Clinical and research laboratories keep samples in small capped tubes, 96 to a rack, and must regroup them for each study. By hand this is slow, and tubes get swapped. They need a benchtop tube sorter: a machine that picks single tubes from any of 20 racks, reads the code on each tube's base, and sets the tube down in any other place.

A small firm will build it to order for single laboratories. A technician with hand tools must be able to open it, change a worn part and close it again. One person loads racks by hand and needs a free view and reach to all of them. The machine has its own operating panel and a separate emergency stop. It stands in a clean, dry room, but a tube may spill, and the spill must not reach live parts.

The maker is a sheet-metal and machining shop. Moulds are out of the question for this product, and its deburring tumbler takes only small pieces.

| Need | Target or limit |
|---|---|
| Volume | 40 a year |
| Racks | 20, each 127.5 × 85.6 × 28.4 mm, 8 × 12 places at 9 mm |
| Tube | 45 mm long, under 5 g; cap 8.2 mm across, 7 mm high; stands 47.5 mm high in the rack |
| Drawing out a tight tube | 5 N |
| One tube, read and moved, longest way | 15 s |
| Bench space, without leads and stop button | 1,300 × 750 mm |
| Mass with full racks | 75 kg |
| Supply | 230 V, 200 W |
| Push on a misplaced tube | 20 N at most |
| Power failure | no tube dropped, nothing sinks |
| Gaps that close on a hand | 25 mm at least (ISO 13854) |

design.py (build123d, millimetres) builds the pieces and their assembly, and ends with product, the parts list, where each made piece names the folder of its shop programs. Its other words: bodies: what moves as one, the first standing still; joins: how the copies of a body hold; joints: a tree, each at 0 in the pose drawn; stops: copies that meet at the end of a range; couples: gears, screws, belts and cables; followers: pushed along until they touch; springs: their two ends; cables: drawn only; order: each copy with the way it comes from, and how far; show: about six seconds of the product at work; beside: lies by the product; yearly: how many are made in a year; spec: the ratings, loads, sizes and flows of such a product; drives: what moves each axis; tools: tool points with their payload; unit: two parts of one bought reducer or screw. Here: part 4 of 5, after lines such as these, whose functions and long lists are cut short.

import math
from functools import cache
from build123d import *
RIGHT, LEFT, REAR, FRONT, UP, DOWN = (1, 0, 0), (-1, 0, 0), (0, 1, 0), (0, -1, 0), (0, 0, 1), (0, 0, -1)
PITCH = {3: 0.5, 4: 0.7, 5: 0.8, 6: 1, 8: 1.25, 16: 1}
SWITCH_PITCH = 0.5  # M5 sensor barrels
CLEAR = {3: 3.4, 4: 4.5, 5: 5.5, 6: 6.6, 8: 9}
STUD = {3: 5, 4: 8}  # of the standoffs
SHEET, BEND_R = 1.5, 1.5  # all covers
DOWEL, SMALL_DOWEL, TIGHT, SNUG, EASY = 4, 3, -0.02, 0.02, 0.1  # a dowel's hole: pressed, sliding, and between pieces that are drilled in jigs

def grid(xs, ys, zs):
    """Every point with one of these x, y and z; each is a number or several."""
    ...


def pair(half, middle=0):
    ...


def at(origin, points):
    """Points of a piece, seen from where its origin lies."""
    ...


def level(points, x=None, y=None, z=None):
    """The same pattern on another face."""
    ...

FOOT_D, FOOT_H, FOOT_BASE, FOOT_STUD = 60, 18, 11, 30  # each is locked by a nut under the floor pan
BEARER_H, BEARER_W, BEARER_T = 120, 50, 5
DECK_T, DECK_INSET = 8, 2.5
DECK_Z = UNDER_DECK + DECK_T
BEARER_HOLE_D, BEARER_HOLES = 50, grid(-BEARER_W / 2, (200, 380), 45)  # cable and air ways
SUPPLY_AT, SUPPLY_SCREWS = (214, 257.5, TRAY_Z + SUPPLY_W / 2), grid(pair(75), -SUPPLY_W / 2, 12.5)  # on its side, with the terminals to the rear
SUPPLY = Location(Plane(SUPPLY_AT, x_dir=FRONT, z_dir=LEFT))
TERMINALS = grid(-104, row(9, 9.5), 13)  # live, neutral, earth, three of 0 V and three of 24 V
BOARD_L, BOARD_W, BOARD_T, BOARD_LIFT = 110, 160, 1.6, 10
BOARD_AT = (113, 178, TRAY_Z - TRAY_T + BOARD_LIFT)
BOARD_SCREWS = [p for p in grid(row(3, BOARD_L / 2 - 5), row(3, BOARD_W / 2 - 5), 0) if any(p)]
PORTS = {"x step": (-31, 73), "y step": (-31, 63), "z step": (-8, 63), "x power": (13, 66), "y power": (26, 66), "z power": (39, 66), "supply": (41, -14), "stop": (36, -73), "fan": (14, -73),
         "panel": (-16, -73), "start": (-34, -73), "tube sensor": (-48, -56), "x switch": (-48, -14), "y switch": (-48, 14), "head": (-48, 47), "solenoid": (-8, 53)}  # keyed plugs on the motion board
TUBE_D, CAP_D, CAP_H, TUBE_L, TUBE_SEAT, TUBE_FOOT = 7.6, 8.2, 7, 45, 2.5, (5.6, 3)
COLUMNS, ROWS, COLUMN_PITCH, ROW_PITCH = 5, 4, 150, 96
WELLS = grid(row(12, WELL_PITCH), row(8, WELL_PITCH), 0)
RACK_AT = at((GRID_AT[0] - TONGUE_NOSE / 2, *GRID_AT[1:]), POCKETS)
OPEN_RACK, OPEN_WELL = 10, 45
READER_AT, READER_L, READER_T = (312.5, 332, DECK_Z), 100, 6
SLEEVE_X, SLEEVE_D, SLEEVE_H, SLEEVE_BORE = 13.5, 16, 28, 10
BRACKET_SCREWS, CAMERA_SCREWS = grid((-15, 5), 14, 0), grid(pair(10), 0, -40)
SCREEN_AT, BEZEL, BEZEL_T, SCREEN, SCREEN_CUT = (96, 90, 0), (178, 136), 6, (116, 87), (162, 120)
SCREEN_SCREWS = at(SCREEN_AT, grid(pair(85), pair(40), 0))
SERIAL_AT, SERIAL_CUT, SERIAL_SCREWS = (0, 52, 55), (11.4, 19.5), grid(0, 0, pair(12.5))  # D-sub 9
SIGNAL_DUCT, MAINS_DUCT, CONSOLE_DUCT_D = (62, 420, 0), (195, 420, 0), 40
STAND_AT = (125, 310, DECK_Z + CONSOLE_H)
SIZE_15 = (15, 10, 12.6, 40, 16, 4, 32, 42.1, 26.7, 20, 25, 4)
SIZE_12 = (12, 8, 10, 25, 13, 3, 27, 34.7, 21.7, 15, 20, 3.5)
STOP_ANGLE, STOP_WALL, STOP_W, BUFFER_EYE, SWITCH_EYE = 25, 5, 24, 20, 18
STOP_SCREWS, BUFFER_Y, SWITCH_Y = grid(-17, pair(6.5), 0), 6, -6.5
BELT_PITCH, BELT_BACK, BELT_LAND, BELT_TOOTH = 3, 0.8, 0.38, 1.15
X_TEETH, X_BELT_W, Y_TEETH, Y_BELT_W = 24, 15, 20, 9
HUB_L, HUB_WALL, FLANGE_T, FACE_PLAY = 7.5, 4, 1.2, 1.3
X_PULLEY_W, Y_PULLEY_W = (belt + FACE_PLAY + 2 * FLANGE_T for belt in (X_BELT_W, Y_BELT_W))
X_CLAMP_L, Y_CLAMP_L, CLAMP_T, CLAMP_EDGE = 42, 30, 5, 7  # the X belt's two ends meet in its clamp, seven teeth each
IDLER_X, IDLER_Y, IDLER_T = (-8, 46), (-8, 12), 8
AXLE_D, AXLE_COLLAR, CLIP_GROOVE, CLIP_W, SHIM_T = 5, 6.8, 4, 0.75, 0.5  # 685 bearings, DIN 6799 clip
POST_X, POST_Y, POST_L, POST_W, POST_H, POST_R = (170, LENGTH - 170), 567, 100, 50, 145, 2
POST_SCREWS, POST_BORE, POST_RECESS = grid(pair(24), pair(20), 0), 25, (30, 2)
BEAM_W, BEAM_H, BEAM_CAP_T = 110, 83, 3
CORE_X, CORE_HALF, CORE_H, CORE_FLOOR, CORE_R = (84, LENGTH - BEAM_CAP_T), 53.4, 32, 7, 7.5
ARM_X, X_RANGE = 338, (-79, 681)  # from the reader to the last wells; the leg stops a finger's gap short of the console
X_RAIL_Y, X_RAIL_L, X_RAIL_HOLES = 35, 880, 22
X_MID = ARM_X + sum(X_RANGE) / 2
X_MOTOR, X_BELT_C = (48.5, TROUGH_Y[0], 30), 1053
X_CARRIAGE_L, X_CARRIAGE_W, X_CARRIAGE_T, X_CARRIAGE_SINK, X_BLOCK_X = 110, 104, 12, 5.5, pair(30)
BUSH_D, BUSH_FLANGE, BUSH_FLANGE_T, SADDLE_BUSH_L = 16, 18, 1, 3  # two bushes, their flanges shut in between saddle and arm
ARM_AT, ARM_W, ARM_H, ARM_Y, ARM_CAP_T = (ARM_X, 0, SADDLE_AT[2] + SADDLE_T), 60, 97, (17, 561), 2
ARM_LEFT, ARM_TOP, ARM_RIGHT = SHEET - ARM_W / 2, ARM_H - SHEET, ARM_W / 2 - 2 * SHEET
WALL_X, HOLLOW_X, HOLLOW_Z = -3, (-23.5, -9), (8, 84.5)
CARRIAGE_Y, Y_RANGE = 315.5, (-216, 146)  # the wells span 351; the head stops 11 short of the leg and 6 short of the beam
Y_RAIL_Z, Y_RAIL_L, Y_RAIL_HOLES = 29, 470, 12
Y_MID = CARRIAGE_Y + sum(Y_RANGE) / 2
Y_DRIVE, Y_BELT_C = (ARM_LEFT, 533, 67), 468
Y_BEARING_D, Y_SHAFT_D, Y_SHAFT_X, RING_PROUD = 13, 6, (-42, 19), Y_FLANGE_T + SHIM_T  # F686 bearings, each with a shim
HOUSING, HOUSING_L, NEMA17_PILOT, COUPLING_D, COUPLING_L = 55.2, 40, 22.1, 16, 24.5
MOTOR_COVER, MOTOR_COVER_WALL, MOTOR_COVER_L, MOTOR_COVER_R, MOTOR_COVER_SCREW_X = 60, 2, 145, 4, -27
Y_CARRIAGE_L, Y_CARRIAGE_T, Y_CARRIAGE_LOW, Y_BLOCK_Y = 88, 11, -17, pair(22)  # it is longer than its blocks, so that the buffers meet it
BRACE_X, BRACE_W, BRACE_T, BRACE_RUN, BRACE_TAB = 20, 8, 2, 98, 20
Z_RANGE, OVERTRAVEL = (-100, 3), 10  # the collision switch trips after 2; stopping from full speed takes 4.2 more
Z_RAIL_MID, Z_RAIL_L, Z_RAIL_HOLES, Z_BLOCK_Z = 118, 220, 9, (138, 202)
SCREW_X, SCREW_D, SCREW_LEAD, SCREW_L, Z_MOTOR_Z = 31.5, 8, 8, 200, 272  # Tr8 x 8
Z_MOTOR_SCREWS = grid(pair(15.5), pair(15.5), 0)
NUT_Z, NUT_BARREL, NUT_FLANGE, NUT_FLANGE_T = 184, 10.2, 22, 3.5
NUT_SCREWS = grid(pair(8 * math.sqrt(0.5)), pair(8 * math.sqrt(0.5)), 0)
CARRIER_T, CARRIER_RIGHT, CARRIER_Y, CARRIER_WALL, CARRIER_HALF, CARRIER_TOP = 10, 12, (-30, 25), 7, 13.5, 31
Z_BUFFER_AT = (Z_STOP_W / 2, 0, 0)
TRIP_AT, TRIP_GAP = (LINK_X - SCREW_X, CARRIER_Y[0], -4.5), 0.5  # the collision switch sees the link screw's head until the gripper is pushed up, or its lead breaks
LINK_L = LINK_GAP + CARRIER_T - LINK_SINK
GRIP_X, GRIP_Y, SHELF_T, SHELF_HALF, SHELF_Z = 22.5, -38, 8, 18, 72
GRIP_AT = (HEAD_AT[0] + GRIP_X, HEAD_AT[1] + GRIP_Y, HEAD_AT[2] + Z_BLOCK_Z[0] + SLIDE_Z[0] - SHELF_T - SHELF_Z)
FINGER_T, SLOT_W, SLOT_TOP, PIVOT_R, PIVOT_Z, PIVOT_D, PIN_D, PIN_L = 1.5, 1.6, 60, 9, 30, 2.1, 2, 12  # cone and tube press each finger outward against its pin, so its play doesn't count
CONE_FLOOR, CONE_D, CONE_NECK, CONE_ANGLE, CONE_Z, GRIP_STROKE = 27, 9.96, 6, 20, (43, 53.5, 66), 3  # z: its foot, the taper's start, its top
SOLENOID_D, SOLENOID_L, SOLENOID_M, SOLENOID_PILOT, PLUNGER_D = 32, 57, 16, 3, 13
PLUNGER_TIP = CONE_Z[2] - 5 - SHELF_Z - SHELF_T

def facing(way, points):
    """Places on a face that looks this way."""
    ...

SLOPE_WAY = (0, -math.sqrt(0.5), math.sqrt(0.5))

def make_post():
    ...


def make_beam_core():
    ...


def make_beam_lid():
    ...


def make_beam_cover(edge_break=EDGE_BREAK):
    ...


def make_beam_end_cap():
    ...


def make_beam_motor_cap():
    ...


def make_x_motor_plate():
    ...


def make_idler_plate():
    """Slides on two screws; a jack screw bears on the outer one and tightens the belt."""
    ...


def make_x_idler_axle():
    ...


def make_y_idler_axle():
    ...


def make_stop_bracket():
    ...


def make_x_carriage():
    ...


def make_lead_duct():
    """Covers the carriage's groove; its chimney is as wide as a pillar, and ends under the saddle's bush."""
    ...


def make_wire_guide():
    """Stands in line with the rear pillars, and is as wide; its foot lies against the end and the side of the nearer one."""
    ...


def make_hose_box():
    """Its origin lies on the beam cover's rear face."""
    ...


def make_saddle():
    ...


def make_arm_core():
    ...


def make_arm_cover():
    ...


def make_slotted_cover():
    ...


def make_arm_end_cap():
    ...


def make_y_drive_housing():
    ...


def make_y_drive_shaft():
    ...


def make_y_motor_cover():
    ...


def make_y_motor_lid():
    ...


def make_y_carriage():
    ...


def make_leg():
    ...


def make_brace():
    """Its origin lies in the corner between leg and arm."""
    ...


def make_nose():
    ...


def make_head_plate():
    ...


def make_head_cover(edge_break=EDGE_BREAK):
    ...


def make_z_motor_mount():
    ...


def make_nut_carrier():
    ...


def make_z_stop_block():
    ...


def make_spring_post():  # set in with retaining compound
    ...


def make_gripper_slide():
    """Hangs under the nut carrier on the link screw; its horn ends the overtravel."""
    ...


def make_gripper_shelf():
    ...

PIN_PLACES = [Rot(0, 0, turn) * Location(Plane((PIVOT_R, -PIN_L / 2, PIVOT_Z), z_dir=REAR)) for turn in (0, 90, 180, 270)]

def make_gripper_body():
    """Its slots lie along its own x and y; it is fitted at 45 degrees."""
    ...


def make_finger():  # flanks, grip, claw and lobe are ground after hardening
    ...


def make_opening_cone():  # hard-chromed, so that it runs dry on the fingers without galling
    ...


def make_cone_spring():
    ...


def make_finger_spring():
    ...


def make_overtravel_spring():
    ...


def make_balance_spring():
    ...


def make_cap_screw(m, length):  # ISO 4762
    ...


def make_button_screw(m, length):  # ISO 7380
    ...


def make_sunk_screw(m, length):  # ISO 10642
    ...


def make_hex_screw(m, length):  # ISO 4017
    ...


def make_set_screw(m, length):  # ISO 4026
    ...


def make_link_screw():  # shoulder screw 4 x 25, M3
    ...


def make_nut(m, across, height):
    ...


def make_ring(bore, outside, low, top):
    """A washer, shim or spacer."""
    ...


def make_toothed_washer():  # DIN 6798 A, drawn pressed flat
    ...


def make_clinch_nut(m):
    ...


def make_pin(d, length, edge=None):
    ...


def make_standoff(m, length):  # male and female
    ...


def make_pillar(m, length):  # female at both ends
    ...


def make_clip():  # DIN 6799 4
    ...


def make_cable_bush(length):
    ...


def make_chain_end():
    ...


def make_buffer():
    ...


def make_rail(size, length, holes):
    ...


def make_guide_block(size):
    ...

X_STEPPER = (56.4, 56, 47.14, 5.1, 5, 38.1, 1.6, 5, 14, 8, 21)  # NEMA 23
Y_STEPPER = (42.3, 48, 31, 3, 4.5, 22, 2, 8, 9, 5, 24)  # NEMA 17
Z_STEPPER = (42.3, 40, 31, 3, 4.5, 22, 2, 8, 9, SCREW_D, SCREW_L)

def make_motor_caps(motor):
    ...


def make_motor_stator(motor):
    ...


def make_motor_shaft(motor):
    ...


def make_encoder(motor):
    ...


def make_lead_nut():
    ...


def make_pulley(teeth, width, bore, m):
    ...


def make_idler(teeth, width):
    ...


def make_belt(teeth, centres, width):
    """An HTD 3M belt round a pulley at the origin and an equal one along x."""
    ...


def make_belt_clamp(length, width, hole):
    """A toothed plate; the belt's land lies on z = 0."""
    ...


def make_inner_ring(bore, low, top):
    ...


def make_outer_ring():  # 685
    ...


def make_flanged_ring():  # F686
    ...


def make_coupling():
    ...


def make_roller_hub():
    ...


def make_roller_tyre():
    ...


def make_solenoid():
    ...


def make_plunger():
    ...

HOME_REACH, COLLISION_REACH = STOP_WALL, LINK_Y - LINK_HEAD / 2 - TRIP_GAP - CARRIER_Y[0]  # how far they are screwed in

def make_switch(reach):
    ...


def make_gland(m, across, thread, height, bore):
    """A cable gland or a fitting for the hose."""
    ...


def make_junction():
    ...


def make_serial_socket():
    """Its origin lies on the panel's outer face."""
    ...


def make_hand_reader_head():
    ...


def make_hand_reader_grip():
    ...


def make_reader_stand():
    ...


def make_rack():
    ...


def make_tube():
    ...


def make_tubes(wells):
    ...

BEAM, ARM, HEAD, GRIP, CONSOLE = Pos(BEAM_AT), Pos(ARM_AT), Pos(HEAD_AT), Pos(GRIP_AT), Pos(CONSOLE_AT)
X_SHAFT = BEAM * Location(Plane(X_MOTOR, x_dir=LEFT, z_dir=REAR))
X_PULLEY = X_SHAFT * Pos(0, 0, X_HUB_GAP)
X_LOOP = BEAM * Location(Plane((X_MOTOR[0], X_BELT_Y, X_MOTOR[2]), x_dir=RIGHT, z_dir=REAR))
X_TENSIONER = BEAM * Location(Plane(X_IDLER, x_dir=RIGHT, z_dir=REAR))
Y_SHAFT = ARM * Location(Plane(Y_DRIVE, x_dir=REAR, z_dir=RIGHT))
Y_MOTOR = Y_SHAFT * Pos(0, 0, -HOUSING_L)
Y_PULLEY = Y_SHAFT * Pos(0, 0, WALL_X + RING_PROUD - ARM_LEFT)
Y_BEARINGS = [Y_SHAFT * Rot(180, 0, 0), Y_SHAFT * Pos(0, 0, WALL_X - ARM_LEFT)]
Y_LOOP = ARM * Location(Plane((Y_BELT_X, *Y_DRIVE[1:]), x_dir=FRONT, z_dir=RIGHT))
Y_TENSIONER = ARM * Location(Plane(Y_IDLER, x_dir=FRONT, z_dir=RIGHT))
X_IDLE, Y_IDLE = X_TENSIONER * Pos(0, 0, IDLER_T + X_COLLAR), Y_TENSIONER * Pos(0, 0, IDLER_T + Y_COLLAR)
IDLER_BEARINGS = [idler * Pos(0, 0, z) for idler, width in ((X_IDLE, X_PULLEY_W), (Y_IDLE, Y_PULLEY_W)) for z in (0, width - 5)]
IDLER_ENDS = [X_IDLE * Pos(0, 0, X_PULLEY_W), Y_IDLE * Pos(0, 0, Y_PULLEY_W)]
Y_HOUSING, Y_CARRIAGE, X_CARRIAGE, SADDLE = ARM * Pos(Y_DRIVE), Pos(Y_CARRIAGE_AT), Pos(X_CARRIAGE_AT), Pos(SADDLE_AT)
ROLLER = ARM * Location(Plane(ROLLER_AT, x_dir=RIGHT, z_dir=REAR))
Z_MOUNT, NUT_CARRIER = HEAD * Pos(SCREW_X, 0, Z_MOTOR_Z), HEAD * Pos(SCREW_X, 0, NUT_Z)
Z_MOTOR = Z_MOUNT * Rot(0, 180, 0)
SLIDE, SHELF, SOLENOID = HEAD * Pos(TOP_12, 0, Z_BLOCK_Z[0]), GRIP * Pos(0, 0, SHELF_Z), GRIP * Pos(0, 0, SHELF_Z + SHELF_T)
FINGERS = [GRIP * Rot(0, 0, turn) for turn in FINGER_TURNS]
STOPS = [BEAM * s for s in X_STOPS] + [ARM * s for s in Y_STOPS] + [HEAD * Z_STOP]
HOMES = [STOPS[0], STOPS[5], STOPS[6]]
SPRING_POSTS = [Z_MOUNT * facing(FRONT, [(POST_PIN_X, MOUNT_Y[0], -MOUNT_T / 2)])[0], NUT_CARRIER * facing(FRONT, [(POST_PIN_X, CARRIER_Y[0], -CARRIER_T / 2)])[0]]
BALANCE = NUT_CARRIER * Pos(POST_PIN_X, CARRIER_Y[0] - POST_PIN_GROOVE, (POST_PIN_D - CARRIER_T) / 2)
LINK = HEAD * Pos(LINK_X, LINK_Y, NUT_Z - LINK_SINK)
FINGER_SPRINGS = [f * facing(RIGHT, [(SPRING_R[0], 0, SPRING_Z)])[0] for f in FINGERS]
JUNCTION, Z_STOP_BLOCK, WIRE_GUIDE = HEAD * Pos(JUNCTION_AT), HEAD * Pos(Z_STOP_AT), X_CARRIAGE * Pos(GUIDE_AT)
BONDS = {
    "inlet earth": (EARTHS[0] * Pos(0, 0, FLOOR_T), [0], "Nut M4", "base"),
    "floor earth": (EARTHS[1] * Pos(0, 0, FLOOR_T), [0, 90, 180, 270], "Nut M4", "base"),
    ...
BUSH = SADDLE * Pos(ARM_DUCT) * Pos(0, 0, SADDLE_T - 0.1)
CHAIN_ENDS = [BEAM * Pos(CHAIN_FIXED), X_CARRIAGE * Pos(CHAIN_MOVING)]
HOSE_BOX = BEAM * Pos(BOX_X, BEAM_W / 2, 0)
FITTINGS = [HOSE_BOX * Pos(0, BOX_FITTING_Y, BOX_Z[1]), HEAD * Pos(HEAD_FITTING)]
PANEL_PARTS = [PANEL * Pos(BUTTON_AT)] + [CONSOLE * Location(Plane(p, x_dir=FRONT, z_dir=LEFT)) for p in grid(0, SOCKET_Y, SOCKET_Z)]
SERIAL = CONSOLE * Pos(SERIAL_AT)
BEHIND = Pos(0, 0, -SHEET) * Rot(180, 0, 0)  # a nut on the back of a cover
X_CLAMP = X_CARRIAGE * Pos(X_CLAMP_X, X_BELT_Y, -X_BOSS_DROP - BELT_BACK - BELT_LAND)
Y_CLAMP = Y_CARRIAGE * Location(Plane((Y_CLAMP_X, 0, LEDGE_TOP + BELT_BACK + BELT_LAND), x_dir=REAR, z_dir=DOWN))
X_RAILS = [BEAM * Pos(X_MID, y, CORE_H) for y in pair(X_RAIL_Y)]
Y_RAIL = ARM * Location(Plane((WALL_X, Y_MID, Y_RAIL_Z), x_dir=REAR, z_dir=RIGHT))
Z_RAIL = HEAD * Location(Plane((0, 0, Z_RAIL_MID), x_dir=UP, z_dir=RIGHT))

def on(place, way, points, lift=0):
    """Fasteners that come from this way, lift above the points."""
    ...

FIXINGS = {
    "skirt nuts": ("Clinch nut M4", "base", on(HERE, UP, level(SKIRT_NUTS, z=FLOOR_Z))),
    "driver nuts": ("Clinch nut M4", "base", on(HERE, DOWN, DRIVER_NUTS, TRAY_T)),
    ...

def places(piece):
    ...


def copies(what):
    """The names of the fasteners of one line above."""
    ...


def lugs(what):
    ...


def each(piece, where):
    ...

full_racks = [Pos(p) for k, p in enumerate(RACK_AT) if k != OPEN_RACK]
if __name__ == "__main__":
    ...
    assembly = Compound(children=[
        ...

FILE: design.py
        SERIAL * make_serial_socket(),  # Serial socket-1
        *each(make_nut(22, 25, 3), [p * BEHIND for p in PANEL_PARTS]),  # Panel nut
        Pos(STAND_AT) * make_reader_stand(),  # Reader stand-1
        Pos(STAND_AT) * make_hand_reader_head(),  # Hand reader head-1
        Pos(STAND_AT) * make_hand_reader_grip(),  # Hand reader grip-1
        *each(make_post(), [Pos(x, POST_Y, DECK_Z) for x in POST_X]),  # Post
        BEAM * make_beam_core(),  # Beam core-1
        BEAM * make_beam_cover(),  # Beam cover-1
        BEAM * Pos(0, 0, BEAM_H) * make_beam_lid(),  # Beam lid-1
        *each(make_chain_end(), CHAIN_ENDS),  # Energy chain end
        BEAM * Pos(CORE_X[1], 0, 0) * make_beam_end_cap(),  # Beam end cap-1
        BEAM * make_beam_motor_cap(),  # Beam motor cap-1
        HOSE_BOX * make_hose_box(),  # Hose box-1
        *each(make_gland(20, 24, 10, 36, 17.5), FITTINGS),  # Hose fitting
        *each(make_nut(20, 24, 5), [p * BEHIND for p in FITTINGS]),  # Fitting nut
        *each(make_rail(SIZE_15, X_RAIL_L, X_RAIL_HOLES), X_RAILS),  # X rail
        *each(make_guide_block(SIZE_15), [rail * Pos(ARM_X - X_MID + x, 0, 0) for rail in X_RAILS for x in X_BLOCK_X]),  # X block
        BEAM * Pos(X_MOTOR) * make_x_motor_plate(),  # X motor plate-1
        X_SHAFT * make_motor_caps(X_STEPPER),  # X motor-1
        X_SHAFT * make_motor_stator(X_STEPPER),  # X stator-1
        X_SHAFT * make_encoder(X_STEPPER),  # X encoder-1
        X_SHAFT * make_motor_shaft(X_STEPPER),  # X rotor-1
        X_PULLEY * make_pulley(X_TEETH, X_PULLEY_W, X_STEPPER[9], 4),  # X pulley-1
        X_LOOP * make_belt(X_TEETH, X_BELT_C, X_BELT_W),  # X belt-1
        *each(make_idler_plate(), [X_TENSIONER, Y_TENSIONER]),  # Idler plate
        X_TENSIONER * Pos(0, 0, IDLER_T) * make_x_idler_axle(),  # X idler axle-1
        Y_TENSIONER * Pos(0, 0, IDLER_T) * make_y_idler_axle(),  # Y idler axle-1
        X_IDLE * make_idler(X_TEETH, X_PULLEY_W),  # X idler-1
        Y_IDLE * make_idler(Y_TEETH, Y_PULLEY_W),  # Y idler-1
        *each(make_inner_ring(AXLE_D, 0, 5), IDLER_BEARINGS),  # Idler inner ring
        *each(make_outer_ring(), IDLER_BEARINGS),  # Idler outer ring
        *each(make_ring(AXLE_D, AXLE_COLLAR, 0, SHIM_T), IDLER_ENDS),  # Idler shim
        *each(make_clip(), [end * Pos(0, 0, SHIM_T) for end in IDLER_ENDS]),  # Idler clip
        *each(make_stop_bracket(), STOPS),  # Stop bracket
        *each(make_buffer(), [p for stop in STOPS for p in on(stop, RIGHT, [(0, BUFFER_Y, BUFFER_EYE)])] + on(Z_STOP_BLOCK, UP, [Z_BUFFER_AT])),  # Buffer
        *each(make_switch(HOME_REACH), [p for stop in HOMES for p in on(stop, LEFT, [(0, SWITCH_Y, SWITCH_EYE)], STOP_WALL)]),  # Optical switch
        NUT_CARRIER * facing(FRONT, [TRIP_AT])[0] * make_switch(COLLISION_REACH),  # Collision switch-1
        X_CARRIAGE * make_x_carriage(),  # X carriage-1
        X_CARRIAGE * make_lead_duct(),  # Lead duct-1
        WIRE_GUIDE * make_wire_guide(),  # Wire guide-1
        X_CLAMP * make_belt_clamp(X_CLAMP_L, X_BELT_W, 3),  # X belt clamp-1
        SADDLE * make_saddle(),  # Saddle-1
        BUSH * Location((0, 0, -2 * BUSH_FLANGE_T), (180, 0, 0)) * make_cable_bush(SADDLE_BUSH_L),  # Saddle cable bush-1
        BUSH * make_cable_bush(HOLLOW_Z[0]),  # Arm cable bush-1
        ARM * make_arm_core(),  # Arm core-1
        ARM * make_arm_cover(),  # Arm cover-1
        ARM * Pos(ARM_RIGHT, 0, 0) * make_slotted_cover(),  # Slotted cover-1
        ARM * Pos(0, ARM_Y[1], 0) * make_arm_end_cap(),  # Arm end cap-1
        Y_RAIL * make_rail(SIZE_15, Y_RAIL_L, Y_RAIL_HOLES),  # Y rail-1
        *each(make_guide_block(SIZE_15), [Y_RAIL * Pos(CARRIAGE_Y - Y_MID + y, 0, 0) for y in Y_BLOCK_Y]),  # Y block
        Y_HOUSING * make_y_drive_housing(),  # Y drive housing-1
        Y_HOUSING * make_y_motor_cover(),  # Y motor cover-1
        Y_HOUSING * Pos(-MOTOR_COVER_L, 0, 0) * make_y_motor_lid(),  # Y motor lid-1
        Y_MOTOR * make_motor_caps(Y_STEPPER),  # Y motor-1
        Y_MOTOR * make_motor_stator(Y_STEPPER),  # Y stator-1
        Y_MOTOR * make_encoder(Y_STEPPER),  # Y encoder-1
        Y_MOTOR * make_motor_shaft(Y_STEPPER),  # Y rotor-1
        Y_SHAFT * Pos(0, 0, -RING_PROUD - COUPLING_L) * make_coupling(),  # Y coupling-1
        Y_SHAFT * Pos(0, 0, Y_SHAFT_X[0] - ARM_LEFT) * make_y_drive_shaft(),  # Y drive shaft-1
        *each(make_inner_ring(Y_SHAFT_D, -4, 1), Y_BEARINGS),  # Shaft inner ring
        *each(make_ring(Y_SHAFT_D, 8, 0, SHIM_T), [p * Pos(0, 0, 1) for p in Y_BEARINGS]),  # Shaft shim
        *each(make_flanged_ring(), Y_BEARINGS),  # Shaft outer ring
        Y_PULLEY * make_pulley(Y_TEETH, Y_PULLEY_W, Y_SHAFT_D, 3),  # Y pulley-1
        Y_LOOP * make_belt(Y_TEETH, Y_BELT_C, Y_BELT_W),  # Y belt-1
        ARM * Pos(0, ARM_Y[0], 0) * make_leg(),  # Leg-1
        ARM * Pos(BRACE_X, ARM_Y[0], 0) * make_brace(),  # Brace-1
        ARM * make_nose(),  # Nose-1
        ROLLER * make_roller_tyre(),  # Roller-1
        ROLLER * make_roller_hub(),  # Roller hub-1
        Y_CARRIAGE * make_y_carriage(),  # Y carriage-1
        Y_CLAMP * make_belt_clamp(Y_CLAMP_L, Y_BELT_W, CLEAR[3]),  # Y belt clamp-1
        HEAD * make_head_plate(),  # Head plate-1
        HEAD * make_head_cover(),  # Head cover-1
        JUNCTION * make_junction(),  # Head junction-1

        Z_RAIL * make_rail(SIZE_12, Z_RAIL_L, Z_RAIL_HOLES),  # Z rail-1
        *each(make_guide_block(SIZE_12), [Z_RAIL * Pos(z - Z_RAIL_MID, 0, 0) for z in Z_BLOCK_Z]),  # Z block
        Z_STOP_BLOCK * make_z_stop_block(),  # Z stop block-1
        Z_MOUNT * make_z_motor_mount(),  # Z motor mount-1
        Z_MOTOR * make_motor_caps(Z_STEPPER),  # Z motor-1
        Z_MOTOR * make_motor_stator(Z_STEPPER),  # Z stator-1
        Z_MOTOR * make_encoder(Z_STEPPER),  # Z encoder-1
        Z_MOTOR * make_motor_shaft(Z_STEPPER),  # Z lead screw-1
        NUT_CARRIER * make_lead_nut(),  # Z nut-1
        NUT_CARRIER * make_nut_carrier(),  # Nut carrier-1
        *each(make_spring_post(), SPRING_POSTS),  # Spring post
        BALANCE * make_balance_spring(),  # Balance spring-1
        LINK * make_link_screw(),  # Link screw-1
        LINK * Pos(0, 0, -LINK_L) * make_overtravel_spring(),  # Overtravel spring-1
        SLIDE * make_gripper_slide(),  # Gripper slide-1
        SHELF * make_gripper_shelf(),  # Gripper shelf-1
        FINGERS[0] * make_gripper_body(),  # Gripper body-1
        SOLENOID * make_solenoid(),  # Solenoid-1
        SOLENOID * make_plunger(),  # Plunger-1
        GRIP * make_opening_cone(),  # Opening cone-1
        GRIP * Pos(0, 0, CONE_FLOOR) * make_cone_spring(),  # Cone spring-1
        *each(make_finger(), FINGERS),  # Finger
        *each(make_pin(PIN_D, PIN_L), [FINGERS[0] * p for p in PIN_PLACES]),  # Finger pin
        *each(make_finger_spring(), FINGER_SPRINGS),  # Finger spring
        GRIP * Pos(0, 0, CAP_H - TUBE_L) * make_tube(),  # Tube-1
        *each(make_rack(), [Pos(p) for p in RACK_AT]),  # Rack
        *each(make_tubes(WELLS), full_racks),  # Tubes 96
        Pos(RACK_AT[OPEN_RACK]) * make_tubes([w for k, w in enumerate(WELLS) if k != OPEN_WELL]),  # Tubes 95-1
        *each(make_button_screw(3, 6), places("Button screw M3x6")),  # Button screw M3x6
        *each(make_button_screw(3, 8), places("Button screw M3x8")),  # Button screw M3x8
        *each(make_button_screw(3, 12), places("Button screw M3x12")),  # Button screw M3x12
        *each(make_button_screw(4, 6), places("Button screw M4x6")),  # Button screw M4x6
        *each(make_button_screw(4, 8), places("Button screw M4x8")),  # Button screw M4x8
        *each(make_button_screw(4, 10), places("Button screw M4x10")),  # Button screw M4x10
        *each(make_button_screw(4, 12), places("Button screw M4x12")),  # Button screw M4x12
        *each(make_button_screw(5, 8), places("Button screw M5x8")),  # Button screw M5x8
        *each(make_button_screw(5, 25), places("Button screw M5x25")),  # Button screw M5x25
        *each(make_cap_screw(3, 8), places("Cap screw M3x8")),  # Cap screw M3x8
        *each(make_cap_screw(3, 10), places("Cap screw M3x10")),  # Cap screw M3x10
        *each(make_cap_screw(3, 12), places("Cap screw M3x12")),  # Cap screw M3x12
        *each(make_cap_screw(3, 14), places("Cap screw M3x14")),  # Cap screw M3x14
        *each(make_cap_screw(3, 20), places("Cap screw M3x20")),  # Cap screw M3x20
        *each(make_cap_screw(3, 35), places("Cap screw M3x35")),  # Cap screw M3x35
        *each(make_cap_screw(4, 10), places("Cap screw M4x10")),  # Cap screw M4x10
        *each(make_cap_screw(4, 16), places("Cap screw M4x16")),  # Cap screw M4x16
        *each(make_cap_screw(4, 30), places("Cap screw M4x30")),  # Cap screw M4x30
        *each(make_cap_screw(4, 40), places("Cap screw M4x40")),  # Cap screw M4x40
        *each(make_cap_screw(5, 20), places("Cap screw M5x20")),  # Cap screw M5x20
        *each(make_clinch_nut(3), places("Clinch nut M3")),  # Clinch nut M3
        *each(make_clinch_nut(4), places("Clinch nut M4")),  # Clinch nut M4
        *each(make_pin(SMALL_DOWEL, 10), places("Dowel 3x10")),  # Dowel 3x10
        *each(make_pin(DOWEL, 12), places("Dowel 4x12")),  # Dowel 4x12
        *each(make_hex_screw(4, 6), places("Hex screw M4x6")),  # Hex screw M4x6
        *each(make_hex_screw(4, 16), places("Hex screw M4x16")),  # Hex screw M4x16
        *each(make_nut(4, 7, 3.2), places("Nut M4")),  # Nut M4
        *each(make_nut(8, 13, 6.8), places("Nut M8")),  # Nut M8
        *each(make_pillar(3, 55), places("Pillar M3x55")),  # Pillar M3x55
        *each(make_set_screw(3, 4), places("Set screw M3x4")),  # Set screw M3x4
        *each(make_set_screw(4, 4), places("Set screw M4x4")),  # Set screw M4x4
        *each(make_set_screw(4, 12), places("Set screw M4x12")),  # Set screw M4x12
        *each(make_standoff(3, 30), places("Standoff M3x30")),  # Standoff M3x30
        *each(make_standoff(3, 55), places("Standoff M3x55")),  # Standoff M3x55
        *each(make_standoff(4, 10), places("Standoff M4x10")),  # Standoff M4x10
        *each(make_standoff(4, 45), places("Standoff M4x45")),  # Standoff M4x45
        *each(make_standoff(4, 50), places("Standoff M4x50")),  # Standoff M4x50
        *each(make_sunk_screw(3, 8), places("Sunk screw M3x8")),  # Sunk screw M3x8
        *each(make_sunk_screw(3, 12), places("Sunk screw M3x12")),  # Sunk screw M3x12
        *each(make_sunk_screw(3, 16), places("Sunk screw M3x16")),  # Sunk screw M3x16
        *each(make_sunk_screw(4, 12), places("Sunk screw M4x12")),  # Sunk screw M4x12
        *each(make_sunk_screw(4, 16), places("Sunk screw M4x16")),  # Sunk screw M4x16
        *each(make_sunk_screw(5, 14), places("Sunk screw M5x14")),  # Sunk screw M5x14
        *each(make_toothed_washer(), places("Toothed washer M4")),  # Toothed washer M4
        *each(make_ring(4.3, 9, 0, 0.8), places("Washer M4")),  # Washer M4
    ])


# ---------------------------------------------------------------- product

WHITE, DARK, SILVER = "#f2f3f5 paint", "#33383f paint", "anodised aluminium"
PLATE, SOFT_SHEET, PROFILE = "aluminium 6061-T6", "aluminium 5052-H32", "aluminium 6063-T6"
MADE = {
    (PLATE, DARK): ["Deck", "Post"],
    (SOFT_SHEET, DARK): ["Floor pan"],
    ("steel DC01", WHITE): ["Front skirt", "Rear skirt", "Console hood", "Console left side", "Console right side", "Service hatch"],
    ("steel DC01", "black paint"): ["Brace"],
    (SOFT_SHEET, WHITE): ["Beam cover", "Beam end cap", "Beam motor cap", "Hose box", "Arm cover", "Slotted cover", "Arm end cap", "Y motor lid", "Head cover"],
    (PROFILE, WHITE): ["Y motor cover", "Beam lid"],
    (PLATE, WHITE): ["Head plate"],
    (PLATE, "#7d838f anodised aluminium"): ["Leg"],
    (SOFT_SHEET, "aluminium"): ["Electronics tray"],
    (SOFT_SHEET, SILVER): ["Blank plate", "Reader bracket"],
    (PROFILE, SILVER): ["Bearer", "Console rail", "Arm core", "Stop bracket"],
    (PLATE, SILVER): ["Rack grid", "Reader plate", "Beam core", "X motor plate", "Idler plate", "X carriage", "Saddle", "Y drive housing", "Y carriage", "Z motor mount", "Nut carrier", "Z stop block", "Gripper slide", "Gripper shelf", "Gripper body"],
    ("stainless steel 303", "stainless steel"): ["Spring post"],
    ("alloy steel 42CrMo4", "ground steel"): ["X idler axle", "Y idler axle", "Y drive shaft"],
    ("stainless steel 420", "stainless steel"): ["Finger"],
    ("stainless steel 420", "chrome"): ["Opening cone"],
    ("spring steel", "steel"): ["Cone spring", "Finger spring", "Overtravel spring", "Balance spring"],
    ("acetal (POM)", "white plastic"): ["Reader sleeve"],
    ("ABS", WHITE): ["Nose"],
    ("ABS", "black plastic"): ["Lead duct", "Wire guide"],
    ("FR4", "green"): ["Motion board"],
}


def thread(d, pitch, way, points, length, male=False):
    """Threads that begin at these points of a face that looks this way."""
    return [{"male": male, "d": d, "pitch": pitch, "from": list(p), "to": [v - w * length for v, w in zip(p, way)]} for p in points]


def bought(name, material, finish, grams, *threads, **words):
    return {"bought": name, "material": material, "finish": finish, "grams": grams, **({"threads": sum(threads, [])} if threads else {}), **words}


def guide(axis, name, size, rail_grams, block_grams):
    holes = thread(3, 0.5, UP, grid(pair(size[9] / 2), pair(size[10] / 2), size[4]), size[11])
    return {f"{axis} rail": bought(name, "bearing steel", "ground steel", rail_grams), f"{axis} block": bought(name, "bearing steel", "ground steel", block_grams, holes)}


def stepper(axis, name, motor, caps, stator):
    holes = [thread(3, 0.5, UP, Z_MOTOR_SCREWS, motor[4])] if motor[3] == 3 else []
    return {f"{axis} motor": bought(name, "die-cast aluminium", "aluminium", caps, *holes), f"{axis} stator": bought(name, "laminated steel", "black paint", stator),
            f"{axis} encoder": bought(name, "PA6", "black plastic", 30)}


def belt_drive(axis, teeth, width, bore, m, centres, grams, form):
    name = f"toothed drive wheel for HTD 3M, z {teeth}, {width} mm belt, bored {bore} H7, hub tapped twice"
    hub = bore / 2 + HUB_WALL
    holes = thread(m, PITCH[m], RIGHT, [(hub, 0, HUB_L / 2)], HUB_WALL), thread(m, PITCH[m], REAR, [(0, hub, HUB_L / 2)], HUB_WALL)
    return {f"{axis} pulley": bought(name, "aluminium 6061", "aluminium", grams, *holes),
            f"{axis} idler": bought(f"toothed idler HTD 3M, {teeth} teeth, {width} mm belt, bored for two 685 bearings", "aluminium 6061", "aluminium", grams * 0.7),
            f"{axis} belt": bought(f"{form} timing belt HTD 3M, {width} wide, steel cords, {2 * centres + teeth * BELT_PITCH} long", "rubber", "black rubber", round(centres * width / 210), flexible=True)}


def fastener(name):
    kind, _, size = name.rpartition(" ")
    if kind == "Standoff":
        m, length = int(size[1]), int(size[3:])
        return bought(f"hexagon pillar M{m} x {length} with a stud of {STUD[m]}", "brass", "nickel", round(length * m * m / 45, 1),
                      thread(m, PITCH[m], UP, [(0, 0, 0)], STUD[m], True), thread(m, PITCH[m], UP, [(0, 0, length)], min(8, length - 3)))
    if kind == "Pillar":
        return bought("hexagon pillar M3 x 55, tapped at both ends", "brass", "nickel", 11, thread(3, 0.5, DOWN, [(0, 0, 0)], 8), thread(3, 0.5, UP, [(0, 0, 55)], 8))
    if kind == "Toothed washer":
        return bought("serrated lock washer DIN 6798 A 4.3, outside teeth", "spring steel", "zinc steel", 0.15)
    standard = {"Cap screw": "ISO4762", "Button screw": "ISO7380", "Sunk screw": "ISO10642", "Hex screw": "ISO4017", "Set screw": "ISO4026", "Nut": "ISO4032", "Washer": "ISO7089", "Dowel": "ISO2338", "Clinch nut": "CLINCH"}[kind]
    return {"bought": f"{standard} {size}", "finish": "black steel" if kind in ("Cap screw", "Set screw") else "stainless steel"}


X_MOTOR_NAME = "closed-loop NEMA stepper motor 23, 56 x 56, D shaft 8, 1.2 N m, 2.8 A, with 1000-line index encoder"
Y_MOTOR_NAME = "closed-loop NEMA stepper motor 17, 42 x 48, D shaft 5, 0.55 N m, 2 A, with 1000-line index encoder"
Z_MOTOR_NAME = "closed-loop lead screw stepper motor 17 x 40, Tr8 x 8, 200 long, 0.42 N m, 1.7 A, with 1000-line index encoder and bronze flange nut"
SOLENOID_NAME = "tubular push solenoid 24 V 36 W at 25 % duty, 32 x 57, stroke 4.5, 30 N cold and 23 N hot at 3 mm"
ROLLER_NAME, SHAFT_BEARING = "ball bearing roller with polyurethane tyre, 24 x 7, on an eccentric hub with a 10 mm hexagon, for M5", "flanged ball bearing F686-2RS, 6 x 13 x 5"
SCREEN_NAME, READER_NAME = "touch panel computer 5.7 inch, 24 V 8 W", "handheld 1D code reader with stand, USB, 5 V 1 W"
STOP_NAME = "remote emergency stop button in a yellow box, latching, two NC contacts, 24 V"
ORIGIN = [(0, 0, 0)]

PIECES = {
    **{name: {"folder": name.lower().replace(" ", "_"), "material": material, "finish": finish} for (material, finish), names in MADE.items() for name in names},
    **{name: fastener(name) for name, _, _ in FIXINGS.values()},
    **guide("X", f"profile rail and carriage miniature 15, standard, {X_RAIL_L} long, 4.61 kN", SIZE_15, 935, 59),
    **guide("Y", f"profile rail and carriage miniature 15, standard, {Y_RAIL_L} long, 4.61 kN", SIZE_15, 500, 59),
    **guide("Z", f"profile rail and carriage miniature 12, standard, {Z_RAIL_L} long, 2.84 kN", SIZE_12, 143, 34),
    **stepper("X", X_MOTOR_NAME, X_STEPPER, 106, 585), **stepper("Y", Y_MOTOR_NAME, Y_STEPPER, 54, 300), **stepper("Z", Z_MOTOR_NAME, Z_STEPPER, 54, 220),
    "X rotor": bought(X_MOTOR_NAME, "stainless steel 303", "ground steel", 10),
    "Y rotor": bought(Y_MOTOR_NAME, "stainless steel 303", "ground steel", 5),
    "Z lead screw": bought(Z_MOTOR_NAME, "stainless steel 304", "rolled steel", 68, thread(SCREW_D, 2, DOWN, [(0, 0, 3)], SCREW_L - 3, True)),
    "Z nut": bought(Z_MOTOR_NAME, "phosphor bronze", "bronze", 13, thread(SCREW_D, 2, UP, [(0, 0, 5)], CARRIER_T + 5), thread(3, 0.5, DOWN, NUT_SCREWS, NUT_FLANGE_T)),
    **belt_drive("X", X_TEETH, X_BELT_W, X_STEPPER[9], 4, X_BELT_C, 19, "open-ended"), **belt_drive("Y", Y_TEETH, Y_BELT_W, Y_SHAFT_D, 3, Y_BELT_C, 11, "endless"),
    "X belt clamp": bought("clamping plate for timing belt HTD 3M, 15 wide, tapped M3", "aluminium 6061", "aluminium", 14, thread(3, 0.5, UP, grid(pair(X_CLAMP_L / 2 - CLAMP_EDGE), pair(X_BELT_W / 2 + 3), 0), CLAMP_T)),
    "Y belt clamp": bought("clamping plate for timing belt HTD 3M, 9 wide", "aluminium 6061", "aluminium", 8),
    "Y coupling": bought("bellows coupling 16 x 24.5, clamp hubs with M2.5 screws, bores 5 and 6, 0.8 N m", "aluminium 6061", "aluminium", 9),
    "Idler inner ring": {"bought": "BEARING 685"}, "Idler outer ring": {"bought": "BEARING 685"}, "Idler clip": {"bought": "DIN6799 4"},
    "Idler shim": bought("bearing shim 5 x 6.8 x 0.5", "steel", "steel", 0.06), "Shaft shim": bought("bearing shim 6 x 8 x 0.5", "steel", "steel", 0.08),
    "Shaft inner ring": bought(SHAFT_BEARING, "bearing steel", "ground steel", 1), "Shaft outer ring": bought(SHAFT_BEARING, "bearing steel", "ground steel", 2),
    "Roller": bought(ROLLER_NAME, "polyurethane", "#1f5fc4 plastic", 8), "Roller hub": bought(ROLLER_NAME, "bearing steel", "ground steel", 5),
    "Solenoid": bought(SOLENOID_NAME, "steel", "nickel", 250, thread(SOLENOID_M, 1, UP, ORIGIN, SHELF_T + SOLENOID_PILOT, True)),
    "Plunger": bought(SOLENOID_NAME, "steel", "nickel", 46, thread(3, 0.5, DOWN, [(0, 0, PLUNGER_TIP)], 5, True)),
    "Finger pin": {"bought": f"ISO2338 {PIN_D}x{PIN_L}"},
    "Link screw": bought("shoulder screw 4 x 25, M3", "steel", "ground steel", 4, thread(3, 0.5, UP, [(0, 0, -LINK_L)], 7, True)),
    "Buffer": bought("stop buffer 8 x 8, polyurethane rubber of 80 Shore A, stud M3 x 5", "rubber", "black rubber", 1, thread(3, 0.5, UP, ORIGIN, 5, True)),
    "Optical switch": bought("optical proximity switch M5 x 0.5 with lock nut, 24 V, NPN open collector, 10 mm", "stainless steel 303", "stainless steel", 5, thread(5, SWITCH_PITCH, UP, ORIGIN, HOME_REACH, True)),
    "Collision switch": bought("inductive proximity switch M5 x 0.5 with lock nut, 24 V, NPN open collector, 1.5 mm", "stainless steel 303", "stainless steel", 5, thread(5, SWITCH_PITCH, UP, ORIGIN, COLLISION_REACH, True)),
    "Foot": bought("levelling foot M8 x 30, base 60, rubber pad, 200 kg", "PA6", "black plastic", 50, thread(8, 1.25, DOWN, [(0, 0, FOOT_BASE - FOOT_H)], FOOT_STUD, True)),
    "Deck seal": bought("self-adhesive strip of closed-cell EPDM foam, 5 x 1.5, 3.5 m long", "foam", "black rubber", 4),
    "Reader window": bought("glass window 20 x 1", "glass", "clear", 0.8),
    "Tube sensor": bought("photoelectric sensor with background suppression, on a foot, 24 V, NPN open collector, spot 2 mm, set to 20 to 40 mm", "zinc", "steel", 25),
    "Code reader": bought("fixed 2D code reader with ring light, USB, 5 V 2 W", "aluminium", "black paint", 110, thread(3, 0.5, REAR, CAMERA_SCREWS, 6)),
    "Power supply": bought("enclosed power supply 24 V 200 W, 8.8 A, 215 x 115 x 30, with terminal cover", "aluminium", "aluminium", 660, thread(4, 0.7, FRONT, SUPPLY_SCREWS, 4.5)),
    "Stepper driver": bought("closed-loop stepper driver 24 V, 4 A peak, step, direction and enable, with index output", "aluminium", "black paint", 280),
    "Board standoff": {"bought": f"STANDOFF M3x{BOARD_LIFT}"}, "Earth stud": {"bought": "STUD M4x12"},
    "Arm cable bush": bought("flanged nylon cable bush 16 x 14 x 8", "PA6", "black plastic", 0.5), "Saddle cable bush": bought("flanged nylon cable bush 16 x 14 x 3", "PA6", "black plastic", 0.3),
    **{f"{where} grommet": bought(f"rubber grommet for a {hole} mm hole, {round(wall)} mm panel", "rubber", "black rubber", grams)
       for where, hole, wall, grams in (("Bearer", BEARER_HOLE_D, BEARER_T, 3), ("Deck", CONSOLE_DUCT_D, DECK_T, 3), ("Post", POST_BORE, DECK_T, 1.5))},
    "Energy chain end": bought("end bracket, with cable clamp, of an openable energy chain 16 x 12, R28", "PA6", "black plastic", 2),
    "Rack pad": bought("self-adhesive pad of firm closed-cell silicone foam, 16 x 4.5, 4 thick", "foam", "black rubber", 0.15),
    "Head junction": bought("terminal block with three keyed sockets, 18 ways, 3 A", "PA6", "green plastic", 12),
    "Earth lug": bought("ring terminal M4, 1.5 mm2", "copper", "tin", 1),
    "Fan": bought("axial fan 60 x 60 x 25, 24 V 2 W, 38 m3/h", "PBT-GF30", "black plastic", 64),
    "Mains inlet": bought("IEC appliance inlet with switch, filter and fuse T3.15 A, C14, screwed", "PA6", "black plastic", 45),
    "Cable gland": bought("cable gland M12 x 1.5", "PA6", "black plastic", 4, thread(12, 1.5, UP, ORIGIN, 8, True)),
    "Gland nut": bought("lock nut M12 x 1.5", "PA6", "black plastic", 1, thread(12, 1.5, DOWN, ORIGIN, 5)),
    "Hose fitting": bought("fitting for slit corrugated conduit 17, M20 x 1.5", "PA6", "black plastic", 10, thread(20, 1.5, UP, ORIGIN, 10, True)),
    "Fitting nut": bought("lock nut M20 x 1.5", "PA6", "black plastic", 2, thread(20, 1.5, DOWN, ORIGIN, 5)),
    "Stop box": bought(STOP_NAME, "ABS", "yellow plastic", 125), "Stop button": bought(STOP_NAME, "PA6", "red plastic", 14),
    "Touchscreen": bought(SCREEN_NAME, "PC-ABS", "#9a9ea6 plastic", 560, thread(3, 0.5, DOWN, at([-v for v in SCREEN_AT], SCREEN_SCREWS), 5)),
    "Display": bought(SCREEN_NAME, "glass", "#3c4648 plastic", 60),
    "Start button": bought("vandal-proof stainless start button, M22, one NO contact, 24 V", "stainless steel 304", "stainless steel", 34, thread(22, 1, UP, ORIGIN, 16, True)),
    "USB socket": bought("USB A panel socket, 22 mm", "PA6", "black plastic", 12, thread(22, 1, UP, ORIGIN, 16, True)),
    "Network socket": bought("RJ45 panel socket, 22 mm", "PA6", "black plastic", 12, thread(22, 1, UP, ORIGIN, 16, True)),
    "Serial socket": bought("D-sub 9 panel socket with M3 bushes", "steel", "nickel", 8, thread(3, 0.5, LEFT, level(SERIAL_SCREWS, x=SHEET), 5)),
    "Panel nut": bought("panel nut M22 x 1", "brass", "nickel", 5, thread(22, 1, DOWN, ORIGIN, 3)),
    "Reader stand": bought(READER_NAME, "ABS", "#202226 plastic", 260), "Hand reader head": bought(READER_NAME, "ABS", "#202226 plastic", 70), "Hand reader grip": bought(READER_NAME, "ABS", "#b4b4b6 plastic", 55),
    "Rack": bought("96-place tube rack, 127.5 x 85.6 x 28.4", "PP", "#f6f6f4 plastic", 45, prop=True),
    "Tubes 96": bought("96 capped sample tubes, 1.4 ml", "PP", "#aab0b9 plastic", 77, prop=True),
    "Tubes 95": bought("95 capped sample tubes, 1.4 ml", "PP", "#aab0b9 plastic", 76, prop=True),
    "Tube": bought("capped sample tube, 1.4 ml", "PP", "#aab0b9 plastic", 0.8, prop=True),
}
PIECES["Sunk screw M4x12"]["finish"] = WHITE  # the beam lid's, with painted heads
PIECES["Gripper shelf"]["threads"] = thread(SOLENOID_M, 1, DOWN, ORIGIN, SHELF_T)


def one(*names):
    return [name if name[-1].isdigit() and "-" in name[-3:] else f"{name}-1" for name in names]


def some(name, *numbers):
    return [f"{name}-{k}" for k in numbers]


def several(name, count):
    return some(name, *range(1, count + 1))


def point(place, *local):
    return [round(v, 3) for v in (place * Pos(*local or (0, 0, 0))).position]


def heading(place, way=UP):
    return [round(b - a, 4) for a, b in zip(place.position, (place * Pos(way)).position)]


BODIES = {
    "base": [],
    "x rotor": one("X rotor", "X pulley"),
    "x idler": one("X idler") + some("Idler outer ring", 1, 2),
    "arm": one("X carriage", "X belt clamp", "Saddle", "Saddle cable bush", "Arm cable bush", "Energy chain end-2", "Lead duct", "Wire guide", *lugs("saddle earth"), "Idler shim-2", "Arm core", "Arm cover", "Slotted cover", "Arm end cap", "Y rail", "Y drive housing", "Y motor cover", "Y motor lid", "Y motor", "Y stator",
               "Y encoder", "Y belt", "Idler plate-2", "Y idler axle", "Idler clip-2", "Optical switch-2", "Leg", "Brace", "Nose", "Roller hub")
    + several("X block", 4) + several("Shaft outer ring", 2) + some("Idler inner ring", 3, 4) + some("Stop bracket", 5, 6) + some("Buffer", 5, 6),
    "roller": one("Roller"),
    "y rotor": one("Y rotor", "Y coupling", "Y drive shaft", "Y pulley") + several("Shaft inner ring", 2) + several("Shaft shim", 2),
    "y idler": one("Y idler") + some("Idler outer ring", 3, 4),
    "head": one("Y carriage", "Y belt clamp", "Head plate", "Head cover", "Head junction", "Z rail", "Z motor mount", "Z motor", "Z stator", "Z encoder", "Stop bracket-7", "Z stop block", "Optical switch-3", "Spring post-1",
                "Balance spring", "Hose fitting-2", "Fitting nut-2") + several("Y block", 2) + some("Buffer", 7, 8),
    "z rotor": one("Z lead screw"),
    "z slide": one("Z block-2", "Z nut", "Nut carrier", "Spring post-2", "Collision switch"),
    "gripper": one("Z block-1", "Gripper slide", "Gripper shelf", "Gripper body", "Solenoid", "Link screw", "Overtravel spring", "Cone spring", "Tube") + several("Finger pin", 4) + several("Finger spring", 4),
    "cone": one("Plunger", "Opening cone"),
    **{f"finger {k}": some("Finger", k) for k in (1, 2, 3, 4)},
}
for what, (_, body, _) in FIXINGS.items():
    BODIES[body] += copies(what)


def slide(name, parent, body, place, way, travel):
    return {"name": name, "type": "slide", "on": parent, "moves": body, "at": point(place), "axis": list(way), "range": list(travel)}


def hinge(name, parent, place, **words):
    return {"name": name, "type": "hinge", "on": parent, "moves": name, "at": point(place), "axis": heading(place), **words}


def put(names, way, travel):
    return {"put": names, "from": list(way), "travel": travel}


def via(names, *moves):
    return {"put": names, "path": [list(m) for m in moves]}


def fix(*whats):
    """Drives the fasteners of these lines, each along its own axis."""
    return [put(copies(what), heading(FIXINGS[what][2][0]), 70) for what in whats]


def fix_rail(what, blocks, place, aside):
    """The screws under the blocks go in while these are pushed aside."""
    way = Vector(aside).normalized()
    covered = [name for name, p in zip(copies(what), FIXINGS[what][2]) if abs((p.position - place.position).dot(way)) < 56]
    step = fix(what)[0]
    return [{**step, "put": [name for name in step["put"] if name not in covered]}, {**step, "put": covered, "aside": {name: list(aside) for name in blocks}}]


def earth(what, *moves):
    """Stacks one earth joint; each piece comes along its stud or screw, unless other moves are given."""
    under, over = copies(f"{what} washers")
    return [via([name], *moves) if moves else put([name], heading(BONDS[what][0]), 130) for name in (under, *lugs(what), over, *copies(what))]


def group(name, first, *steps):
    return {"group": name, "steps": [{"put": first}, *steps]}


def idler_group(axis, k, way):
    rings = [some("Idler outer ring", n) + some("Idler inner ring", n) for n in (2 * k - 1, 2 * k)]
    back = [-v for v in way]
    return [group(f"{axis} wheel", one(f"{axis} idler"), put(rings[0], back, 20), put(rings[1], way, 20)),
            group(f"{axis} tensioner", some("Idler plate", k), put(one(f"{axis} idler axle"), way, 20), put([f"@{axis} wheel"], way, 40), put(some("Idler shim", k), way, 20),
                  put(some("Idler clip", k), heading((X_IDLE, Y_IDLE)[k - 1], LEFT), 20))]


def motor(axis, rotor):
    return one(f"{axis} motor", f"{axis} stator", f"{axis} encoder", *rotor)


ORDER = [
    {"put": one("Floor pan")}, *fix("skirt nuts"), put(several("Earth stud", 2), DOWN, 20), put(several("Bearer", 3), UP, 20), *fix("floor"),
    *[step for k, nut in enumerate(copies("feet"), 1) for step in (group(f"foot {k}", some("Foot", k), put([nut], UP, 40)), put([f"@foot {k}"], DOWN, 40))],
    put(several("Bearer grommet", 2), LEFT, 100), *earth("inlet earth"), *earth("floor earth"),
    group("reader", one("Reader bracket"), put(one("Code reader"), FRONT, 20), *fix("camera")),
    *[group(f"post {k + 1}", some("Post", k + 1), put(copies("post foot dowels")[2 * k:2 * k + 2], DOWN, 20), put(copies("post head dowels")[2 * k:2 * k + 2], UP, 20)) for k in (0, 1)],
    group("deck", one("Deck"), put(several("Deck grommet", 2) + one("Post grommet"), UP, 20), put(["@post 1"], UP, 20), put(["@post 2"], UP, 20), *fix("post feet"),
          put(["@reader"], DOWN, 20), *fix("bracket"), *earth("deck earth"), {"put": one("Deck seal"), "in_place": "wound"}),
    put(["@deck"], UP, 80), *fix("deck", "grid dowels"), put(one("Reader window"), UP, 160), put(one("Reader sleeve"), UP, 160),
    put(one("Rack grid", "Reader plate", "Blank plate") + several("Console rail", 2), UP, 160), *fix("grid", "grid bond", "reader plate", "blank plate", "console rails"),
    put(one("Tube sensor") + several("Rack pad", COLUMNS * ROWS), UP, 160), *fix("tube sensor"),
    # the electrics
    put(one("Fan"), UP, 160), *earth("top earth"), *fix("fan", "tray standoffs"),
    group("tray", one("Electronics tray"), *fix("driver nuts"), put(several("Board standoff", len(BOARD_SCREWS)), DOWN, 20),
          put(one("Power supply", "Motion board") + several("Stepper driver", 3), UP, 130), *fix("supply", "drivers", "board")),
    put(["@tray"], UP, 160), *fix("tray"),
    # the beam
    put(one("Beam core"), UP, 20), *fix("post heads"), put(one("Energy chain end-1"), UP, 40), *fix("fixed chain end"),
    put(several("X rail", 2) + several("X block", 4), UP, 30), *fix_rail("x rails", several("X block", 4), X_CARRIAGE, (200, 0, 0)),
    group("x drive", motor("X", ["X rotor"]), put(one("X pulley"), REAR, 30), *fix("x pulley flat", "x pulley side"), put(one("X motor plate"), REAR, 40), *fix("x motor")),
    put(["@x drive"], UP, 80), *fix("x motor plate"), *idler_group("X", 1, REAR), put(["@X tensioner"], UP, 60),
    via(copies("x idler washers"), (0, 12, 0), (0, 0, 60)), via(copies("x idler"), (0, 18, 0), (0, 0, 60)), *fix("x jack"),
    {"put": one("X belt"), "in_place": "wound"},  # each belt is laid round its two slack pulleys
    via(one("X belt clamp"), (0, 0, -2), (-103, 0, 0), (0, 90, 0)), put(one("X carriage"), UP, 60), *fix("x blocks", "x clamp"),
    put(one("Energy chain end-2", "Lead duct", "Wire guide"), UP, 40), *fix("moving chain end", "lead duct", "wire guide", "saddle dowels"),
    put(several("Stop bracket", 4), UP, 60), *fix("x stops"), via(some("Buffer", 1, 2), (10, 0, 0), (0, 0, 60)), via(some("Buffer", 3, 4), (-10, 0, 0), (0, 0, 60)), via(one("Optical switch-1"), (-15, 0, 0), (0, 0, 60)),
    put(one("Beam motor cap"), LEFT, 100), put(one("Beam cover"), UP, 100), *fix("beam motor cap", "beam cover front", "beam cover rear", "lid standoffs"),
    group("hose box", one("Hose box"), put(one("Hose fitting-1"), UP, 20), via(one("Fitting nut-1"), (0, 0, -15), (0, -50, 0))),
    *fix("box standoffs"), put(["@hose box"], REAR, 60), *fix("hose box"),
    # the arm
    group("arm", one("Saddle"), *fix("arm dowels"), put(one("Saddle cable bush"), UP, 20), put(one("Arm cable bush"), UP, 20), put(one("Arm core"), UP, 20), *fix("arm")),
    put(["@arm"], UP, 50), *fix("saddle front", "saddle washers", "saddle rear"), *earth("saddle earth"),
    via(one("Beam lid"), (280, 0, 0), (0, 0, 120)), *fix("beam lid"), put(one("Beam end cap"), RIGHT, 20), *fix("beam end cap"),
    put(one("Y rail") + several("Y block", 2), RIGHT, 60), *fix_rail("y rail", several("Y block", 2), Y_CARRIAGE, (0, -120, 0)),
    put(one("Shaft outer ring-1", "Shaft inner ring-1"), LEFT, 30), put(one("Shaft outer ring-2", "Shaft inner ring-2"), RIGHT, 60),
    group("y shaft", one("Y drive shaft"), put(one("Y pulley"), RIGHT, 30), *fix("y pulley flat", "y pulley side"), put(one("Shaft shim-2"), LEFT, 50)),
    put(["@y shaft"], RIGHT, 90), put(one("Shaft shim-1"), LEFT, 30),
    group("y drive", motor("Y", ["Y rotor"]), put(one("Y coupling"), RIGHT, 30), put(one("Y drive housing"), RIGHT, 50), *fix("y motor")),
    put(["@y drive"], LEFT, 40), *fix("y housing"), *idler_group("Y", 2, RIGHT), put(["@Y tensioner"], RIGHT, 60), *fix("y idler washers", "y idler", "y jack"),
    put(one("Y carriage"), RIGHT, 60), *fix("y blocks", "tab dowels"), {"put": one("Y belt"), "in_place": "wound"}, via(one("Y belt clamp"), (0, 0, 3), (60, 0, 0)), *fix("y clamp"),
    put(some("Stop bracket", 5, 6), RIGHT, 60), *fix("y stops"), via(one("Buffer-5"), (0, 10, 0), (60, 0, 0)), via(one("Buffer-6"), (0, -10, 0), (60, 0, 0)), put(one("Optical switch-2"), REAR, 120),
    *fix("arm standoffs"), put(one("Slotted cover"), RIGHT, 30), *fix("sill"), put(one("Arm cover"), UP, 110), *fix("lip", "arm top"), put(one("Arm end cap"), REAR, 120), *fix("arm end cap"),
    group("motor cover", one("Y motor cover"), put(one("Y motor lid"), LEFT, 20)), put(["@motor cover"], LEFT, 160), *fix("motor cover front", "motor cover rear"),
    group("leg", one("Leg"), put(one("Roller", "Roller hub"), REAR, 20), *fix("roller")), put(["@leg"], FRONT, 50), *fix("leg"),
    via(one("Brace"), (0, 10, -10), (100, 0, 0)), *fix("brace foot", "brace head"), put(one("Nose"), FRONT, 70), *fix("nose left", "nose right"),
    # the head
    group("head plate", one("Head plate"), *fix("z rail dowels", "head pillars", "pillar screws")), put(["@head plate"], RIGHT, 30), *fix("head plate"),
    put(one("Z rail") + several("Z block", 2), RIGHT, 30), *fix_rail("z rail", several("Z block", 2), HEAD * Pos(0, 0, sum(Z_BLOCK_Z) / 2), (0, 0, -106)),
    group("z stop", one("Z stop block"), put(one("Buffer-8"), UP, 20)), put(one("Stop bracket-7") + ["@z stop"], RIGHT, 40), *fix("z stop", "z stop block"), via(one("Buffer-7"), (0, 0, -5.5), (40, 0, 0)), put(one("Optical switch-3"), UP, 150),
    group("solenoid", one("Solenoid", "Plunger"), put(one("Opening cone"), DOWN, 20)),
    group("gripper", one("Gripper shelf"), put(one("Gripper body"), DOWN, 20), *fix("gripper body"), put(one("Cone spring"), UP, 60), put(["@solenoid"], UP, 60),
          put(one("Tube"), DOWN, 20),  # the fingers are fitted round a tube, as their gauge
          *[put(some(piece, k), heading(f, RIGHT), 30) for k, f in enumerate(FINGERS, 1) for piece in ("Finger spring", "Finger")],
          *[put(some("Finger pin", k), heading(FINGERS[0] * pin, DOWN), 40) for k, pin in enumerate(PIN_PLACES, 1)], put(one("Gripper slide"), UP, 70), *fix("shelf")),
    put(["@gripper"], RIGHT, 60), *fix("slide"),
    group("z drive", motor("Z", ["Z lead screw", "Z nut"]), put(one("Z motor mount"), DOWN, 220), *fix("z motor"), put(one("Nut carrier"), DOWN, 160), *fix("lead nut"),
          put(several("Spring post", 2) + one("Collision switch"), FRONT, 20)),
    put(["@z drive"], RIGHT, 80), *fix("z mount", "nut carrier"), put(one("Overtravel spring"), RIGHT, 80), via(one("Link screw"), (0, 0, 40), (0, -80, 0)), put(one("Balance spring"), FRONT, 60),
    put(one("Head junction"), RIGHT, 70), *fix("junction", "head standoffs"),
    group("head cover", one("Head cover"), put(one("Hose fitting-2"), UP, 20), via(one("Fitting nut-2"), (0, 0, -15), (-60, 0, 0))),
    put(["@head cover"], RIGHT, 80), *fix("head cover"),
    # the cables are pulled and plugged while base and console are open, all but those that go to the hood and the X motor; then the skirts and the hood go on
    group("rear skirt", one("Rear skirt"), *fix("inlet nuts"), put(one("Mains inlet", "Cable gland"), LEFT, 40), *fix("inlet"), put(one("Gland nut"), RIGHT, 20),
          put(one("Earth stud-3"), LEFT, 20), *earth("rear earth")),
    group("front skirt", one("Front skirt"), put(one("Earth stud-4"), LEFT, 20), *earth("front earth")),
    put(["@rear skirt"], REAR, 560), put(["@front skirt"], FRONT, 80), *fix("skirts"),
    group("left side", one("Console left side"), *fix("hatch nuts")),
    group("console", one("Console hood"), put(["@left side"], LEFT, 20), put(one("Console right side"), RIGHT, 20), put(one("Touchscreen", "Display", "Start button"), SLOPE_WAY, 50), *fix("screen"),
          put(several("USB socket", 2) + one("Network socket"), LEFT, 40), put(one("Panel nut-1"), [-v for v in SLOPE_WAY], 220), via(some("Panel nut", 2, 3, 4), (40, 0, 0), (0, 0, -80)),
          via(one("Serial socket"), (20, 0, 0), (0, 0, -80)), *fix("serial socket"), put(one("Earth stud-5"), REAR, 20)),
    via(["@console"], (0, -50, 0), (0, 0, 480)), *fix("console left", "console right"),
    # through the hatch: the hood's earth first, then the plugs of X motor, encoder, panel, start button and code reader
    *earth("hood earth", (0, -25, 0), (-70, 0, 0)),
    group("hatch", one("Service hatch"), put(one("Earth stud-6"), LEFT, 20), *earth("hatch earth")), put(["@hatch"], LEFT, 40), *fix("hatch"),
    put(one("Reader stand", "Hand reader head", "Hand reader grip"), UP, 280), put(one("Stop box", "Stop button"), LEFT, 20),
    # the work
    via(several("Rack", COLUMNS * ROWS), (0, 0, 10), (900, 0, 0)), via(several("Tubes 96", COLUMNS * ROWS - 1) + one("Tubes 95"), (0, 0, 26.2), (900, 0, 0)),
]

X_DEGREES, Y_DEGREES, Z_DEGREES = 360 / (X_TEETH * BELT_PITCH), 360 / (Y_TEETH * BELT_PITCH), 360 / SCREW_LEAD  # of the motor, for each mm
TO_READER = {"x": READER_AT[0] + SLEEVE_X - GRIP_AT[0], "y": READER_AT[1] - GRIP_AT[1]}
TO_WELL = {axis: rack + well - grip for axis, rack, well, grip in zip("xy", RACK_AT[OPEN_RACK], WELLS[OPEN_WELL], GRIP_AT)}
TUBE_LOW = GRIP_AT[2] + CAP_H - TUBE_L
CARRY_Z = Z_RANGE[1]  # a carried tube passes 77 over the deck, above one that is drawn just clear of its well


def lead(d, colour, *corners):
    """A cable along straight runs with bends of over three diameters. A name among the corners is the body that carries what follows, and a number the radius of the bends that follow."""
    body, radius, marks = "base", 0, []
    for corner in corners:
        if isinstance(corner, str):
            body = corner
        elif isinstance(corner, (int, float)):
            radius = corner
        else:
            marks.append((body, Vector(corner), radius or 3.4 * d))
    ways = [(b[1] - a[1]).normalized() for a, b in zip(marks, marks[1:])]
    through = [(*marks[0][:2], ways[0])]
    for (body, corner, radius), before, after in zip(marks[1:], ways, ways[1:]):
        run = radius * math.tan(math.radians(before.get_angle(after)) / 2)
        bend = [(body, corner - before * run, before), (body, corner + after * run, after)] if run > 0.5 else [(body, corner, after)]
        through += [mark for mark in bend if (mark[1] - through[-1][1]).length > 0.5]
    return hose(d, colour, *through, (*marks[-1][:2], ways[-1]))


def hose(d, colour, *through):
    return {"d": d, "finish": f"{colour} plastic", "through": [[body, [round(v, 2) for v in p], [round(v, 3) for v in Vector(way).normalized()]] for body, p, way in through]}


def drop(end, z):
    """Comes down onto a plug from the height z."""
    return [(*end[:2], z), end]

def port(name, z):
    return drop(at(BOARD_AT, [(*PORTS[name], BOARD_T)])[0], z)


def terminal(k, run):
    return [point(SUPPLY * Pos(TERMINALS[k]), x, 0, 0) for x in (-run, 5)]
